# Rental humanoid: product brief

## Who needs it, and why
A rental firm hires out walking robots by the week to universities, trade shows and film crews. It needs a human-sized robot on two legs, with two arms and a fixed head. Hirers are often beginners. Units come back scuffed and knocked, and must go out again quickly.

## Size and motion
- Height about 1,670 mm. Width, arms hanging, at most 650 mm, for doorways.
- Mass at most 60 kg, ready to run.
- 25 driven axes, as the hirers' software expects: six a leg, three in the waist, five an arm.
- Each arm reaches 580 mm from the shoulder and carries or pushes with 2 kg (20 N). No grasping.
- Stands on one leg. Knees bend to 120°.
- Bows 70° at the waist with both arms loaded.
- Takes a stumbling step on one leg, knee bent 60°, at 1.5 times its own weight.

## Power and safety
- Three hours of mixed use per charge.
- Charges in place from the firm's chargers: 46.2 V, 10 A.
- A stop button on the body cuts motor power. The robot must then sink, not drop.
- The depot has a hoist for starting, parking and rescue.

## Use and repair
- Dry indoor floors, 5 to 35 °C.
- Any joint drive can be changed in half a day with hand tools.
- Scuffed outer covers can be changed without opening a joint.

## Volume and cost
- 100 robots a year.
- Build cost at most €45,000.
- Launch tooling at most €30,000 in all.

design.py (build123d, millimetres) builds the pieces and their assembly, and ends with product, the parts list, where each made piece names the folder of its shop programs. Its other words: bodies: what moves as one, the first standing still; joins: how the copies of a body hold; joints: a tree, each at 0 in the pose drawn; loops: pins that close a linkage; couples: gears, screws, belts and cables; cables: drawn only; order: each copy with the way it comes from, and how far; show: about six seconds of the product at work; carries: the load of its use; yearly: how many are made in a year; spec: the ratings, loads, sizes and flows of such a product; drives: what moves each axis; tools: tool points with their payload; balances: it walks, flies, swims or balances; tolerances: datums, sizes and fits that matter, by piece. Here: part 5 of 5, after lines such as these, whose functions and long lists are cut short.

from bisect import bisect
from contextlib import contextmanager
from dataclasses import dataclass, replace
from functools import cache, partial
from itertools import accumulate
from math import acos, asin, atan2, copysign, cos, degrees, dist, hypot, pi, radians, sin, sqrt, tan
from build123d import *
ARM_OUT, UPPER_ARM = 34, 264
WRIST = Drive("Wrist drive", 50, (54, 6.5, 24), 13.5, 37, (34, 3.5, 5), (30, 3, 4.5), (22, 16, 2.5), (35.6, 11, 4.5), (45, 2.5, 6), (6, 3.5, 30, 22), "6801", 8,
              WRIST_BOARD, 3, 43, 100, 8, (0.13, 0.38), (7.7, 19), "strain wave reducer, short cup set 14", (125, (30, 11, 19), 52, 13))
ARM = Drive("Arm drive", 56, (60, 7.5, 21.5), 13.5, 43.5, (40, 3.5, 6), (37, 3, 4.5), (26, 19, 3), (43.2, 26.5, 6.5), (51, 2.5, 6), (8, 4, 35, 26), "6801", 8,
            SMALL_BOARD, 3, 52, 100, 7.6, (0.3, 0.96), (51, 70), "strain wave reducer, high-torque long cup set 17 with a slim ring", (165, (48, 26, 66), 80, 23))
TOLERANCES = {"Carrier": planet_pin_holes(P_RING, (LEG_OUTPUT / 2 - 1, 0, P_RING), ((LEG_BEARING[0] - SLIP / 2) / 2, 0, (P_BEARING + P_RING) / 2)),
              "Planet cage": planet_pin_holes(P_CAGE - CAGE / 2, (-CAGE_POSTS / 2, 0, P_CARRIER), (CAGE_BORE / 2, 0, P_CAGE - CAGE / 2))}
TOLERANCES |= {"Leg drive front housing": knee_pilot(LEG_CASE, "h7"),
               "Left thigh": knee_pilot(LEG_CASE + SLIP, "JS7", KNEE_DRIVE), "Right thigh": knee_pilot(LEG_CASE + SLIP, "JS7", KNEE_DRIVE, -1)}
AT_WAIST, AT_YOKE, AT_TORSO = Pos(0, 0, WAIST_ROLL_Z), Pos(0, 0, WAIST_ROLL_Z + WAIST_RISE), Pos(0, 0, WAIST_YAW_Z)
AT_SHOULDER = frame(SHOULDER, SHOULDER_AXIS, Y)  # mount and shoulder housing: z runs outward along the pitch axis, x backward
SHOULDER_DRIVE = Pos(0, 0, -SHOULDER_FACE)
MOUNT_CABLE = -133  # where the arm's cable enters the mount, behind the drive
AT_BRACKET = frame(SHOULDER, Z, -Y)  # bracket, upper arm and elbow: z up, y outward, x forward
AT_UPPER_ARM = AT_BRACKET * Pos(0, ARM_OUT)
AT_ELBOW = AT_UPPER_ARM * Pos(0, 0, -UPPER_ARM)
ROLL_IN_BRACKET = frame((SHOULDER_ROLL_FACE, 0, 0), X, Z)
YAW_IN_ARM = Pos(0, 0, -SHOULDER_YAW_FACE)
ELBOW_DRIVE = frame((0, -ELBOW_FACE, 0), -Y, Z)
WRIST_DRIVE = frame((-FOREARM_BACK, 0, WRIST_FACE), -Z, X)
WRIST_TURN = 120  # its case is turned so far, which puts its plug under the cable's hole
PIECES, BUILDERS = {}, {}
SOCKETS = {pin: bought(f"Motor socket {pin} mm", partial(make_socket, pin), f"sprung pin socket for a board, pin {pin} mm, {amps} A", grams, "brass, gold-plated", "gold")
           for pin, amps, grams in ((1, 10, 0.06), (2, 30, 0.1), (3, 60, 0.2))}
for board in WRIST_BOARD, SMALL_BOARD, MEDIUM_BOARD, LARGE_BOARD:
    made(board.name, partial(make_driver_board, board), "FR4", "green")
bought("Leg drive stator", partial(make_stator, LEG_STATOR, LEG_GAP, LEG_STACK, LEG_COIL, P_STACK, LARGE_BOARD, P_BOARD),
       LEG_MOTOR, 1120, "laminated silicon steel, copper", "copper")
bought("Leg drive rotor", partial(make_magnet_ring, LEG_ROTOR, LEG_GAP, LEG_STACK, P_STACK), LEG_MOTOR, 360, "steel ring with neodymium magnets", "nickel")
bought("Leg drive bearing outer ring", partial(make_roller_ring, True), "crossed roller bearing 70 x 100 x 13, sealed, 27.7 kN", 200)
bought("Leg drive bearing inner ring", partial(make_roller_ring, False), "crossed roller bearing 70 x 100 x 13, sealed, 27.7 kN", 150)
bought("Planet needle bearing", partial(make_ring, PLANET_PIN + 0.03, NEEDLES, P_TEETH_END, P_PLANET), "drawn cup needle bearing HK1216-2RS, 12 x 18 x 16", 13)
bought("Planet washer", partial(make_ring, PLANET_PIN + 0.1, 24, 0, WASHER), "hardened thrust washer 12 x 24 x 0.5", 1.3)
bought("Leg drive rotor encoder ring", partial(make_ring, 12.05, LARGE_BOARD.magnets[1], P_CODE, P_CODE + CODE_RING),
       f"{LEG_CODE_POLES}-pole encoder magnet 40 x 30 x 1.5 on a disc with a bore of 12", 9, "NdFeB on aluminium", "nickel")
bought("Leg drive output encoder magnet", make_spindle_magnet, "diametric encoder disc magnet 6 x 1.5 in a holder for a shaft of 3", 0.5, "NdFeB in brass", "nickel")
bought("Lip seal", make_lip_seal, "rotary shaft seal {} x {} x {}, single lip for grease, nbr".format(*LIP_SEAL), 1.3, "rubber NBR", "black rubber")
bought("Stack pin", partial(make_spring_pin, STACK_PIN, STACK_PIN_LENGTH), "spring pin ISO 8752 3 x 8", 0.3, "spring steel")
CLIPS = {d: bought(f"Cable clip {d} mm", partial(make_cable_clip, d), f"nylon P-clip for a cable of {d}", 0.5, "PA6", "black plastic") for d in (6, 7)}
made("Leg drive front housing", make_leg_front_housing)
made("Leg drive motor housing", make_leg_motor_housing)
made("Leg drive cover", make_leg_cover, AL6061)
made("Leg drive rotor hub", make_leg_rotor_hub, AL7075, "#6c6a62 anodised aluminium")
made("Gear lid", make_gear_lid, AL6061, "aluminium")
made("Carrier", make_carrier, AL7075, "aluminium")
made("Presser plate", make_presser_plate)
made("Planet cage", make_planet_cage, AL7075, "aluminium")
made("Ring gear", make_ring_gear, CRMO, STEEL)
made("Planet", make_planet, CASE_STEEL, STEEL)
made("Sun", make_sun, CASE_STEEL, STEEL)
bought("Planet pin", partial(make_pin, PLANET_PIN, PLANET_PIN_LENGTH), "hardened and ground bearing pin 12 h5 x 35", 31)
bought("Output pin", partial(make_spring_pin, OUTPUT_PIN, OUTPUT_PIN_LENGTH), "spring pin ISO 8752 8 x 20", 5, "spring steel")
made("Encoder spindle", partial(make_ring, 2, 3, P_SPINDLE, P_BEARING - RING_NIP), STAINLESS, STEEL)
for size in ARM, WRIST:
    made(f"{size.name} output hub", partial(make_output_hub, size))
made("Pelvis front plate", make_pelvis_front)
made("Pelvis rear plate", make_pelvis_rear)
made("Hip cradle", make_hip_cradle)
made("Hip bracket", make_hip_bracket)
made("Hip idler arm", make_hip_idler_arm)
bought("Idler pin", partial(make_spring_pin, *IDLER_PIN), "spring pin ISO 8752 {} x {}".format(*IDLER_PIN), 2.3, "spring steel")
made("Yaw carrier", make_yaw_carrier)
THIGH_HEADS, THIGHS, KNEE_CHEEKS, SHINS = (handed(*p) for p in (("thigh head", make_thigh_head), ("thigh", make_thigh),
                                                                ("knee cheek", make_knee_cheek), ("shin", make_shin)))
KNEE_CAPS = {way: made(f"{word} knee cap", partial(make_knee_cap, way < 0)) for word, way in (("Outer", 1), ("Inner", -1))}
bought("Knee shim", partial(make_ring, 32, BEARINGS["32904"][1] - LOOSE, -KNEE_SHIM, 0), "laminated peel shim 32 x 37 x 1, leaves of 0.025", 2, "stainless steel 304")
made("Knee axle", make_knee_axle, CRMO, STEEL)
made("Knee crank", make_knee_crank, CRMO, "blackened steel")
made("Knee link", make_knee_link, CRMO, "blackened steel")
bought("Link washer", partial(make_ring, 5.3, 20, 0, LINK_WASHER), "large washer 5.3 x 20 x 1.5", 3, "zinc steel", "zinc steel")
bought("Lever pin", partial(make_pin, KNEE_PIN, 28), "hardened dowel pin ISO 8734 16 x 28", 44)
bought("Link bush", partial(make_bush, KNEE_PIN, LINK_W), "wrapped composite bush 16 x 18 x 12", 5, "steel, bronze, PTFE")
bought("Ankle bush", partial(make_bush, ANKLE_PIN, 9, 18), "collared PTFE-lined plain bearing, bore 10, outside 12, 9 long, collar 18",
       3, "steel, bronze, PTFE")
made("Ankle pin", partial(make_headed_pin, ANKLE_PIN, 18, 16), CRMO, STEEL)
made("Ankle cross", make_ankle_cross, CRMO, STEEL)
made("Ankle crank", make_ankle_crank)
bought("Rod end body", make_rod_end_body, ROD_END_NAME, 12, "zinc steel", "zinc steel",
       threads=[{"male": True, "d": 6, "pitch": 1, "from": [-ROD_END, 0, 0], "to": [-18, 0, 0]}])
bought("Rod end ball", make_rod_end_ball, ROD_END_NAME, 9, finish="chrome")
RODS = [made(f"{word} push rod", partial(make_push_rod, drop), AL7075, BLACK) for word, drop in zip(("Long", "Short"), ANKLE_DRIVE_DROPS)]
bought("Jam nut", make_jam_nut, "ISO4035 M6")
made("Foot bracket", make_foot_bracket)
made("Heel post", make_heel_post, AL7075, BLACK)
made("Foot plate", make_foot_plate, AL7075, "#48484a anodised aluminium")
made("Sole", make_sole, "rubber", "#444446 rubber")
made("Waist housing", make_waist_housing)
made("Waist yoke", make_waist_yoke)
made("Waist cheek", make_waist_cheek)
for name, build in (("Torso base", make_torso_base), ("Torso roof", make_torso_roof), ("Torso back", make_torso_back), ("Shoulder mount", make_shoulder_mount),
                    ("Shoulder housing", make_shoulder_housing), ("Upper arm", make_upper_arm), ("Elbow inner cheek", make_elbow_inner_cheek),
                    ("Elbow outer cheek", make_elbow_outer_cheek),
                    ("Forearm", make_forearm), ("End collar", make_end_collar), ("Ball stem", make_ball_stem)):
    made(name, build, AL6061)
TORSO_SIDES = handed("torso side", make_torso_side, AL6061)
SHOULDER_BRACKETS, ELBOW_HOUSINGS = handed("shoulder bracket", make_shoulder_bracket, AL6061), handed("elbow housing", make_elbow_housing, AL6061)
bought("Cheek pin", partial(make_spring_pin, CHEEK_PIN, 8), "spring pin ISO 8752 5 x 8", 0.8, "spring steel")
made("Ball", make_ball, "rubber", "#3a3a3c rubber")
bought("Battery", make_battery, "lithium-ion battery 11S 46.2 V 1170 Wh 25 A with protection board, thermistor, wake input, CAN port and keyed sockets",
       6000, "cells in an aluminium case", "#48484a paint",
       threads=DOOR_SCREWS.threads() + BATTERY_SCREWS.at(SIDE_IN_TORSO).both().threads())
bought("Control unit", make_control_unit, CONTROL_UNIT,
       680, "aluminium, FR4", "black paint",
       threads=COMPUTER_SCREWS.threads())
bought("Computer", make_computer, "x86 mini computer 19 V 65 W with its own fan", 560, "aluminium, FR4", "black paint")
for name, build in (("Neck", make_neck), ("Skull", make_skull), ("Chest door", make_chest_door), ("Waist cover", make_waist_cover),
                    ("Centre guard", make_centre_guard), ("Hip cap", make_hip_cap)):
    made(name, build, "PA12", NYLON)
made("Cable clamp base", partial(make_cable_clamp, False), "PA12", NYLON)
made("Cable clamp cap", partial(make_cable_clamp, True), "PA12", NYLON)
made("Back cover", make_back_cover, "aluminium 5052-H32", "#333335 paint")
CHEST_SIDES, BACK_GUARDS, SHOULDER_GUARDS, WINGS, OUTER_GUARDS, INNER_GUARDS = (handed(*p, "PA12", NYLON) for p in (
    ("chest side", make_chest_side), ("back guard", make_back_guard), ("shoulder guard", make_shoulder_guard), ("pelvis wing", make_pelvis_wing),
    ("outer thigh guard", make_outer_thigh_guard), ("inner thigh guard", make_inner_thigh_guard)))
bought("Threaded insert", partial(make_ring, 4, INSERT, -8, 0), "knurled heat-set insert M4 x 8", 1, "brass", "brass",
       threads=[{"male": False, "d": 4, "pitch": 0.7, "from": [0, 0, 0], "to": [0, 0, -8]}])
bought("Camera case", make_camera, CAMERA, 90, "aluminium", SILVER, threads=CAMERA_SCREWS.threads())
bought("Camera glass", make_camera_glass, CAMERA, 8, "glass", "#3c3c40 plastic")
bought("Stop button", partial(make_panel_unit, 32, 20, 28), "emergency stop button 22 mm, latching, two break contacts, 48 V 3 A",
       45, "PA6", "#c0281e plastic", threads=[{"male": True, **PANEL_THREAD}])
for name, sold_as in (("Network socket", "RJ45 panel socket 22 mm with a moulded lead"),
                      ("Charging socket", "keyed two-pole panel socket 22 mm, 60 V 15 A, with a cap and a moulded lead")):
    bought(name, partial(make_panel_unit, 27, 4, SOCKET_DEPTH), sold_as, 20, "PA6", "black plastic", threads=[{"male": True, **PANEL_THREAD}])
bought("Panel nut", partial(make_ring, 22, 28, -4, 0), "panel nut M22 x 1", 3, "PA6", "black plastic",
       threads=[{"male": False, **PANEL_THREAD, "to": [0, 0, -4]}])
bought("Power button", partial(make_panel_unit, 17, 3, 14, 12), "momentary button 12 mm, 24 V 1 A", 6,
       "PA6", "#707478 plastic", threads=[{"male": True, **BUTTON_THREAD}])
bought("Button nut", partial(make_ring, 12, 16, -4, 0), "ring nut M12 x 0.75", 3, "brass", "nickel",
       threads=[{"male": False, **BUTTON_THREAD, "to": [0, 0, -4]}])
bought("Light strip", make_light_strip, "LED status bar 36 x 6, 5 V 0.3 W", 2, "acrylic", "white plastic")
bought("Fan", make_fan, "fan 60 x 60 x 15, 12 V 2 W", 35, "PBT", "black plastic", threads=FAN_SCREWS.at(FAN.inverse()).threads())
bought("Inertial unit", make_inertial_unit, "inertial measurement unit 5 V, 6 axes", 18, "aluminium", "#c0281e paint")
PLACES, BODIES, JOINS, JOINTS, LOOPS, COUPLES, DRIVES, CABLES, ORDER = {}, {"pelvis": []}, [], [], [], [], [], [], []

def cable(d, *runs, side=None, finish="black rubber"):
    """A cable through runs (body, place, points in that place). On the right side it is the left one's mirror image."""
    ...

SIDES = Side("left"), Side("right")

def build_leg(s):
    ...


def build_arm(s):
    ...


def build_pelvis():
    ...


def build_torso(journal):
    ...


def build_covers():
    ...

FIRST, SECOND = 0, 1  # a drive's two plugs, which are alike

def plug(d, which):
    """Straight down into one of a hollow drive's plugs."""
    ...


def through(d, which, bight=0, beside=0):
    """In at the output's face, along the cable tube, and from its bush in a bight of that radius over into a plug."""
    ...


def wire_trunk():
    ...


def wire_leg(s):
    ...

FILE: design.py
def wire_arm(s):
    housing, bracket, upper, elbow = (s.name(n) for n in ("shoulder housing", "shoulder bracket", "upper arm", "elbow housing"))
    wire, pitch, roll = partial(cable, side=s), ("torso", AT_SHOULDER * SHOULDER_DRIVE), (bracket, AT_BRACKET * ROLL_IN_BRACKET)
    yaw, hinged = (upper, AT_UPPER_ARM * YAW_IN_ARM), (elbow, AT_ELBOW * ELBOW_DRIVE)
    wire(4, ("torso", AT_TORSO, (49, 88, 165), (72, 86, 165), (82, 62, 165), (86, 36, 170), (88, 18, 178)),
         ("torso", AT_SHOULDER, (3, -49, MOUNT_CABLE), *((0, y, MOUNT_CABLE) for y in (-39, -30, -20)), (0, -13, MOUNT_CABLE + 0.5)), (*pitch, *plug(ARM, SECOND)))
    wire(4, (*pitch, *through(ARM, FIRST)[::-1]), (housing, AT_SHOULDER, (0, 0, -44), (0, 0, -38), (2, 0, -34.5), (8, 0, -33.7), (32, 0, -34.2), (47, 0, -27), (52, 0, -14)),
         (*roll, (0, 11.5, -ARM.length - 12), *plug(ARM, FIRST)))
    wire(4, (*roll, *plug(ARM, SECOND)[::-1]), (bracket, AT_BRACKET, (-46, 13, -4), (-46, 20, -22), (-30, 27, -38), (-9, ARM_OUT - 6, -40), (-1, ARM_OUT - 6, -44), (0, ARM_OUT - 6, -49),
                                                (0, ARM_OUT - 6, -62)), (*yaw, *through(ARM, FIRST, 8)))
    wire(2.8, (*yaw, *plug(ARM, SECOND)[::-1]), (upper, AT_UPPER_ARM, (0, -12, -160), (-6, -4, -194), (-15, 0, -204), (-20, 0, -205), (-28, 0, -205), (-35, -10, -210)),
         (upper, AT_ELBOW, (-32, -39, 34), (-12, -48, 16), (1, -42, 3)), (*hinged, *through(ARM, SECOND, beside=-1.5)))
    wire(2.8, (*hinged, *through(ARM, FIRST, beside=1.5)[::-1]),
         (elbow, AT_ELBOW, (-3, -42, -2), (-20, -47, -4), (-39, -37, -2), (-43, -8, 6), (-36, 5, -4), (-36, 5, -12), (-36, 5, -26)),
         (elbow, AT_ELBOW * WRIST_DRIVE * Rot(0, 0, WRIST_TURN), *plug(WRIST, FIRST)))


def stride(side, hip, roll, yaw, knee, ankle, tilt=0):
    """A leg's joints. The hip's pitch axis is tilted, so roll and yaw keep the leg in its plane."""
    return {f"{side} {joint}": angle for joint, angle in zip(("hip pitch", "hip roll", "hip yaw", "knee", "ankle pitch", "ankle roll"),
                                                             (hip, roll, yaw, knee, ankle, tilt))}


def reach(side, *angles):
    return {f"{side} {joint}": angle for joint, angle in zip(("shoulder pitch", "shoulder roll", "shoulder yaw", "elbow", "forearm yaw"), angles)}


def bow(roll, pitch, yaw):
    return {"waist roll": roll, "waist pitch": pitch, "waist yaw": yaw}


STANDING, KNEE_UP, HANGING, GUARD_UP, PUNCH = (0, 0, 0, 0, 0), (-55, -13, -28, 85, -25, 8), (0, 0, 0, 0, 0), (-25, 22, -15, -115, 0), (-80, 25, -20, -12, 85)
SHOW = [{"move": move, "seconds": seconds} for seconds, move in (
    (0.6, reach("left", *GUARD_UP) | reach("right", *GUARD_UP) | stride("left", *STANDING) | stride("right", *STANDING)),
    (0.9, stride("left", *KNEE_UP) | reach("right", *PUNCH) | bow(-6, 8, 25)),
    (0.7, stride("left", *STANDING) | reach("right", *GUARD_UP) | bow(0, 0, 0)),
    (0.9, stride("right", *KNEE_UP) | reach("left", *PUNCH) | bow(6, 8, -25)),
    (0.7, stride("right", *STANDING) | reach("left", *GUARD_UP) | bow(0, 0, 0)),
    (1.0, reach("left", -15, 95, 80, -85, -80) | reach("right", -15, 95, 80, -85, -80) | bow(0, -12, 0)),
    (0.8, reach("left", -10, 20, 0, -40, 0) | reach("right", -10, 20, 0, -40, 0) | bow(0, 28, 0)),
    (0.6, reach("left", *HANGING) | reach("right", *HANGING) | bow(0, 0, 0)))]

build_torso(build_pelvis())
for side in SIDES:
    build_leg(side)
TOOLS = [build_arm(side) for side in SIDES]
build_covers()
wire_trunk()
for side in SIDES:
    wire_leg(side)
    wire_arm(side)

def copies(name):
    shape = BUILDERS[name]()
    return [place * shape for place in PLACES[name]]


if __name__ == "__main__":
    assembly = Compound(children=[
        *copies("Pelvis front plate"),  # Pelvis front plate
        *copies("Waist housing"),  # Waist housing
        *copies("Waist drive motor housing"),  # Waist drive motor housing
        *copies("Bearing 6802 outer ring"),  # Bearing 6802 outer ring
        *copies("Bearing 6802 inner ring"),  # Bearing 6802 inner ring
        *copies("Waist drive rotor shaft"),  # Waist drive rotor shaft
        *copies("Waist drive rotor"),  # Waist drive rotor
        *copies("Waist drive stator"),  # Waist drive stator
        *copies("Waist drive rotor encoder ring"),  # Waist drive rotor encoder ring
        *copies("Waist drive wave generator"),  # Waist drive wave generator
        *copies("Waist drive circular spline"),  # Waist drive circular spline
        *copies("Stack pin"),  # Stack pin
        *copies("Waist drive gear housing"),  # Waist drive gear housing
        *copies("Cap screw M2.5x25"),  # Cap screw M2.5x25
        *copies("Waist drive bearing outer ring"),  # Waist drive bearing outer ring
        *copies("Waist drive bearing inner ring"),  # Waist drive bearing inner ring
        *copies("Waist drive flexspline"),  # Waist drive flexspline
        *copies("Boss dowel 4 mm"),  # Boss dowel 4 mm
        *copies("Waist drive clamp ring"),  # Waist drive clamp ring
        *copies("Waist drive cable tube"),  # Waist drive cable tube
        *copies("Cap screw M4x14"),  # Cap screw M4x14
        *copies("Cap screw M3x18"),  # Cap screw M3x18
        *copies("Output encoder ring 11 mm"),  # Output encoder ring 11 mm
        *copies("Waist drive cap"),  # Waist drive cap
        *copies("Cable bush 11 mm"),  # Cable bush 11 mm
        *copies("Medium gap pad"),  # Medium gap pad
        *copies("Medium driver board"),  # Medium driver board
        *copies("Motor socket 2 mm"),  # Motor socket 2 mm
        *copies("Motor socket 1 mm"),  # Motor socket 1 mm
        *copies("Cap screw M2x5"),  # Cap screw M2x5
        *copies("Set screw M3x3"),  # Set screw M3x3
        *copies("Sunk screw M4x10"),  # Sunk screw M4x10
        *copies("Grommet 7 x 3.5"),  # Grommet 7 x 3.5
        *copies("Cable clip 7 mm"),  # Cable clip 7 mm
        *copies("Cap screw M3x8"),  # Cap screw M3x8
        *copies("Cap screw M5x12"),  # Cap screw M5x12
        *copies("Hip cradle"),  # Hip cradle
        *copies("Pelvis rear plate"),  # Pelvis rear plate
        *copies("Inertial unit"),  # Inertial unit
        *copies("Torso base"),  # Torso base
        *copies("Sunk screw M4x12"),  # Sunk screw M4x12
        *copies("Waist yoke"),  # Waist yoke
        *copies("Cap screw M5x10"),  # Cap screw M5x10
        *copies("Waist cheek"),  # Waist cheek
        *copies("Bearing 6808 outer ring"),  # Bearing 6808 outer ring
        *copies("Bearing 6808 inner ring"),  # Bearing 6808 inner ring
        *copies("Cap screw M4x16"),  # Cap screw M4x16
        *copies("Left torso side"),  # Left torso side
        *copies("Shoulder mount"),  # Shoulder mount
        *copies("Sunk screw M5x14"),  # Sunk screw M5x14
        *copies("Grommet 7 x 3"),  # Grommet 7 x 3
        *copies("Sunk screw M4x14"),  # Sunk screw M4x14
        *copies("Right torso side"),  # Right torso side
        *copies("Neck"),  # Neck
        *copies("Threaded insert"),  # Threaded insert
        *copies("Torso roof"),  # Torso roof
        *copies("Cap screw M4x20"),  # Cap screw M4x20
        *copies("Battery"),  # Battery
        *copies("Torso back"),  # Torso back
        *copies("Cap screw M3x10"),  # Cap screw M3x10
        *copies("Control unit"),  # Control unit
        *copies("Computer"),  # Computer
        *copies("Cable clamp base"),  # Cable clamp base
        *copies("Cable clamp cap"),  # Cable clamp cap
        *copies("Cap screw M3x25"),  # Cap screw M3x25
        *copies("Leg drive front housing"),  # Leg drive front housing
        *copies("Leg drive bearing outer ring"),  # Leg drive bearing outer ring
        *copies("Leg drive bearing inner ring"),  # Leg drive bearing inner ring
        *copies("Carrier"),  # Carrier
        *copies("Presser plate"),  # Presser plate
        *copies("Sunk screw M3x8"),  # Sunk screw M3x8
        *copies("Ring gear"),  # Ring gear
        *copies("Bearing 688 outer ring"),  # Bearing 688 outer ring
        *copies("Bearing 688 inner ring"),  # Bearing 688 inner ring
        *copies("Planet pin"),  # Planet pin
        *copies("Planet washer"),  # Planet washer
        *copies("Planet"),  # Planet
        *copies("Planet needle bearing"),  # Planet needle bearing
        *copies("Planet cage"),  # Planet cage
        *copies("Cap screw M3x20"),  # Cap screw M3x20
        *copies("Gear lid"),  # Gear lid
        *copies("Lip seal"),  # Lip seal
        *copies("Leg drive rotor hub"),  # Leg drive rotor hub
        *copies("Sun"),  # Sun
        *copies("Leg drive rotor"),  # Leg drive rotor
        *copies("Leg drive motor housing"),  # Leg drive motor housing
        *copies("Bearing 6801 outer ring"),  # Bearing 6801 outer ring
        *copies("Bearing 6801 inner ring"),  # Bearing 6801 inner ring
        *copies("Leg drive stator"),  # Leg drive stator
        *copies("Sunk screw M3x6"),  # Sunk screw M3x6
        *copies("Encoder spindle"),  # Encoder spindle
        *copies("Leg drive rotor encoder ring"),  # Leg drive rotor encoder ring
        *copies("Leg drive output encoder magnet"),  # Leg drive output encoder magnet
        *copies("Leg drive cover"),  # Leg drive cover
        *copies("Large gap pad"),  # Large gap pad
        *copies("Large driver board"),  # Large driver board
        *copies("Motor socket 3 mm"),  # Motor socket 3 mm
        *copies("Cap screw M2x4"),  # Cap screw M2x4
        *copies("Sunk screw M3x10"),  # Sunk screw M3x10
        *copies("Left pelvis wing"),  # Left pelvis wing
        *copies("Hip bracket"),  # Hip bracket
        *copies("Cap screw M6x20"),  # Cap screw M6x20
        *copies("Output pin"),  # Output pin
        *copies("Hip roll drive motor housing"),  # Hip roll drive motor housing
        *copies("Bearing 6803 outer ring"),  # Bearing 6803 outer ring
        *copies("Bearing 6803 inner ring"),  # Bearing 6803 inner ring
        *copies("Hip roll drive rotor shaft"),  # Hip roll drive rotor shaft
        *copies("Hip roll drive rotor"),  # Hip roll drive rotor
        *copies("Hip roll drive stator"),  # Hip roll drive stator
        *copies("Hip roll drive rotor encoder ring"),  # Hip roll drive rotor encoder ring
        *copies("Hip roll drive wave generator"),  # Hip roll drive wave generator
        *copies("Hip roll drive circular spline"),  # Hip roll drive circular spline
        *copies("Hip roll drive gear housing"),  # Hip roll drive gear housing
        *copies("Hip roll drive bearing outer ring"),  # Hip roll drive bearing outer ring
        *copies("Hip roll drive bearing inner ring"),  # Hip roll drive bearing inner ring
        *copies("Hip roll drive flexspline"),  # Hip roll drive flexspline
        *copies("Hip roll drive clamp ring"),  # Hip roll drive clamp ring
        *copies("Hip roll drive cable tube"),  # Hip roll drive cable tube
        *copies("Hip roll drive cap"),  # Hip roll drive cap
        *copies("Yaw carrier"),  # Yaw carrier
        *copies("Grommet 8 x 31"),  # Grommet 8 x 31
        *copies("Hip cap"),  # Hip cap
        *copies("Left thigh"),  # Left thigh
        *copies("Left thigh head"),  # Left thigh head
        *copies("Grommet 10 x 4"),  # Grommet 10 x 4
        *copies("Cap screw M5x16"),  # Cap screw M5x16
        *copies("Cap screw M5x14"),  # Cap screw M5x14
        *copies("Knee crank"),  # Knee crank
        *copies("Cap screw M6x18"),  # Cap screw M6x18
        *copies("Left shin"),  # Left shin
        *copies("Knee link"),  # Knee link
        *copies("Link bush"),  # Link bush
        *copies("Lever pin"),  # Lever pin
        *copies("Foot bracket"),  # Foot bracket
        *copies("Ankle cross"),  # Ankle cross
        *copies("Ankle bush"),  # Ankle bush
        *copies("Ankle pin"),  # Ankle pin
        *copies("Foot plate"),  # Foot plate
        *copies("Heel post"),  # Heel post
        *copies("Sole"),  # Sole
        *copies("Ankle drive motor housing"),  # Ankle drive motor housing
        *copies("Ankle drive rotor shaft"),  # Ankle drive rotor shaft
        *copies("Ankle drive rotor"),  # Ankle drive rotor
        *copies("Ankle drive stator"),  # Ankle drive stator
        *copies("Arm drive rotor encoder ring"),  # Arm drive rotor encoder ring
        *copies("Ankle drive sun"),  # Ankle drive sun
        *copies("Ankle drive ring gear"),  # Ankle drive ring gear
        *copies("Arm drive bearing outer ring"),  # Arm drive bearing outer ring
        *copies("Arm drive bearing inner ring"),  # Arm drive bearing inner ring
        *copies("Ankle drive output ring gear"),  # Ankle drive output ring gear
        *copies("Boss dowel 3 mm"),  # Boss dowel 3 mm
        *copies("Arm drive clamp ring"),  # Arm drive clamp ring
        *copies("Ankle drive cable tube"),  # Ankle drive cable tube
        *copies("Cap screw M3x12"),  # Cap screw M3x12
        *copies("Cap screw M2.5x30"),  # Cap screw M2.5x30
        *copies("Output encoder ring 8 mm"),  # Output encoder ring 8 mm
        *copies("Ankle drive cap"),  # Ankle drive cap
        *copies("Cable bush 8 mm"),  # Cable bush 8 mm
        *copies("Small gap pad"),  # Small gap pad
        *copies("Small driver board"),  # Small driver board
        *copies("Ankle crank"),  # Ankle crank
        *copies("Grommet 10 x 6"),  # Grommet 10 x 6
        *copies("Long push rod"),  # Long push rod
        *copies("Rod end body"),  # Rod end body
        *copies("Rod end ball"),  # Rod end ball
        *copies("Jam nut"),  # Jam nut
        *copies("Short push rod"),  # Short push rod
        *copies("Link washer"),  # Link washer
        *copies("Left knee cheek"),  # Left knee cheek
        *copies("Cap screw M6x25"),  # Cap screw M6x25
        *copies("Knee axle"),  # Knee axle
        *copies("Bearing 32904 outer ring"),  # Bearing 32904 outer ring
        *copies("Bearing 32904 inner ring"),  # Bearing 32904 inner ring
        *copies("Knee shim"),  # Knee shim
        *copies("Outer knee cap"),  # Outer knee cap
        *copies("Sunk screw M3x12"),  # Sunk screw M3x12
        *copies("Inner knee cap"),  # Inner knee cap
        *copies("Sunk screw M6x20"),  # Sunk screw M6x20
        *copies("Left inner thigh guard"),  # Left inner thigh guard
        *copies("Left outer thigh guard"),  # Left outer thigh guard
        *copies("Hip idler arm"),  # Hip idler arm
        *copies("Bearing GE12 outer ring"),  # Bearing GE12 outer ring
        *copies("Bearing GE12 inner ring"),  # Bearing GE12 inner ring
        *copies("Idler pin"),  # Idler pin
        *copies("Cable clip 6 mm"),  # Cable clip 6 mm
        *copies("Right pelvis wing"),  # Right pelvis wing
        *copies("Right thigh"),  # Right thigh
        *copies("Right thigh head"),  # Right thigh head
        *copies("Right shin"),  # Right shin
        *copies("Right knee cheek"),  # Right knee cheek
        *copies("Right inner thigh guard"),  # Right inner thigh guard
        *copies("Right outer thigh guard"),  # Right outer thigh guard
        *copies("Arm drive motor housing"),  # Arm drive motor housing
        *copies("Arm drive rotor shaft"),  # Arm drive rotor shaft
        *copies("Arm drive rotor"),  # Arm drive rotor
        *copies("Arm drive stator"),  # Arm drive stator
        *copies("Arm drive wave generator"),  # Arm drive wave generator
        *copies("Arm drive circular spline"),  # Arm drive circular spline
        *copies("Shoulder drive gear housing"),  # Shoulder drive gear housing
        *copies("Arm drive flexspline"),  # Arm drive flexspline
        *copies("Arm drive cable tube"),  # Arm drive cable tube
        *copies("Cap screw M2.5x14"),  # Cap screw M2.5x14
        *copies("Arm drive cap"),  # Arm drive cap
        *copies("Arm drive output hub"),  # Arm drive output hub
        *copies("Shoulder housing"),  # Shoulder housing
        *copies("Left shoulder bracket"),  # Left shoulder bracket
        *copies("Grommet 7 x 15"),  # Grommet 7 x 15
        *copies("Upper arm"),  # Upper arm
        *copies("Grommet 8 x 4"),  # Grommet 8 x 4
        *copies("Cheek pin"),  # Cheek pin
        *copies("Arm drive gear housing"),  # Arm drive gear housing
        *copies("Elbow inner cheek"),  # Elbow inner cheek
        *copies("Left elbow housing"),  # Left elbow housing
        *copies("Wrist drive motor housing"),  # Wrist drive motor housing
        *copies("Wrist drive rotor shaft"),  # Wrist drive rotor shaft
        *copies("Wrist drive rotor"),  # Wrist drive rotor
        *copies("Wrist drive stator"),  # Wrist drive stator
        *copies("Wrist drive rotor encoder ring"),  # Wrist drive rotor encoder ring
        *copies("Wrist drive wave generator"),  # Wrist drive wave generator
        *copies("Wrist drive circular spline"),  # Wrist drive circular spline
        *copies("Wrist drive gear housing"),  # Wrist drive gear housing
        *copies("Wrist drive bearing outer ring"),  # Wrist drive bearing outer ring
        *copies("Wrist drive bearing inner ring"),  # Wrist drive bearing inner ring
        *copies("Wrist drive flexspline"),  # Wrist drive flexspline
        *copies("Boss dowel 2.5 mm"),  # Boss dowel 2.5 mm
        *copies("Wrist drive clamp ring"),  # Wrist drive clamp ring
        *copies("Wrist drive cable tube"),  # Wrist drive cable tube
        *copies("Cap screw M2.5x12"),  # Cap screw M2.5x12
        *copies("Wrist drive cap"),  # Wrist drive cap
        *copies("Wrist driver board"),  # Wrist driver board
        *copies("Wrist drive output hub"),  # Wrist drive output hub
        *copies("Elbow outer cheek"),  # Elbow outer cheek
        *copies("Forearm"),  # Forearm
        *copies("End collar"),  # End collar
        *copies("Ball stem"),  # Ball stem
        *copies("Ball"),  # Ball
        *copies("Right shoulder bracket"),  # Right shoulder bracket
        *copies("Right elbow housing"),  # Right elbow housing
        *copies("Waist cover"),  # Waist cover
        *copies("Left chest side"),  # Left chest side
        *copies("Left back guard"),  # Left back guard
        *copies("Right chest side"),  # Right chest side
        *copies("Right back guard"),  # Right back guard
        *copies("Back cover"),  # Back cover
        *copies("Fan"),  # Fan
        *copies("Stop button"),  # Stop button
        *copies("Panel nut"),  # Panel nut
        *copies("Network socket"),  # Network socket
        *copies("Charging socket"),  # Charging socket
        *copies("Cap screw M4x10"),  # Cap screw M4x10
        *copies("Left shoulder guard"),  # Left shoulder guard
        *copies("Right shoulder guard"),  # Right shoulder guard
        *copies("Chest door"),  # Chest door
        *copies("Power button"),  # Power button
        *copies("Button nut"),  # Button nut
        *copies("Light strip"),  # Light strip
        *copies("Skull"),  # Skull
        *copies("Cap screw M4x8"),  # Cap screw M4x8
        *copies("Camera case"),  # Camera case
        *copies("Camera glass"),  # Camera glass
        *copies("Centre guard"),  # Centre guard
    ])

product = {
    "name": "Humanoid robot",
    "yearly": 100,
    "pieces": {name: PIECES[name] for name in PLACES},
    "bodies": BODIES,
    "joins": JOINS,  # every screw in metal is also set with thread locker, which is not listed
    "tolerances": TOLERANCES,
    "joints": JOINTS,
    "loops": LOOPS,
    "couples": COUPLES,
    "drives": DRIVES,
    "tools": TOOLS,
    "carries": [{"on": [tool["on"]], "newtons": 10 * tool["payload_kg"]} for tool in TOOLS],
    "balances": True,
    # Rails. The battery gives 46.2 V, 25 A (120 A for a second) through two 10 mm2 leads to the control unit, and is charged through it at 10 A from the socket
    #   on the back. The power button lies on the battery's own wake input. By a third lead, on CAN, the battery reports its cells' voltages and temperature,
    #   and warns before it cuts off. The control unit shares the battery's current out by lowering the drives' torque limits. Behind its main fuse:
    #   drive bus, 46.2 V, through precharge and contactor, with the braking clamp: each leg 30 A (for each pole 2 x 3 mm2 to the hip, 2 x 2 mm2 to the knee,
    #     1.5 mm2 to the ankle), each arm 7 A (1 mm2), waist roll and pitch 15 A and waist yaw 10 A (1.5 mm2), and thrice that for a second;
    #   logic rail, 46.2 V 0.5 A, fused ahead of the contactor, for the boards' controllers, encoders and gate drivers;
    #   19 V 3.5 A for the computer, which feeds the camera 5 V 0.4 A by USB; 12 V 0.2 A for the fan; 5 V 0.3 A for the inertial unit and the light strip.
    # Motor current, rated and peak: hip pitch and knee 34 and 118 A (large board, terminal pins of 3); hip roll 25 and 40 A, waist and hip yaw 11 and 31 A
    #   (medium board, pins of 2); ankle 7 and 23 A, arm 5 and 17 A (small board, pins of 1); wrist 2 and 5 A. A drive draws these from the bus only at full speed.
    # Each board has its own bus capacitors (large 5, medium 3, the others 1 of 120 uF, with ceramics at the switches) and a surge clamp. It reads a thermistor
    #   in the winding and one among its switches, lowers its current from 110 and 90 deg C, and at 130 and 105 reports, and lets its joint sink damped.
    # The stop button's two break contacts lie in the contactor's coil circuit, so it cuts every drive's bus.
    # The drives have no brakes. When the bus is cut, the boards live on by the logic rail and short the windings through their low switches, so the robot
    #   sinks damped. When the battery goes off, the control unit's reserve feeds that rail for a minute more.
    #   Then the robot is limp: it is switched on and off in a hoist, by the eyes above the torso's sides.
    # The drives' cables are loose fine cores in a braid, which takes the joints' twist; it ends before each plug, where the cores bend singly.
    #   Their contacts go on first, and are pushed into the plug's housing once the cable is threaded. Plugs at the cables' ends are not drawn
    "cables": CABLES,
    "order": ORDER,
    "show": SHOW,
    "spec": {"grams": 60000, "size": [None, None, 1670], "volts": 46.2, "run_hours": 3},
}
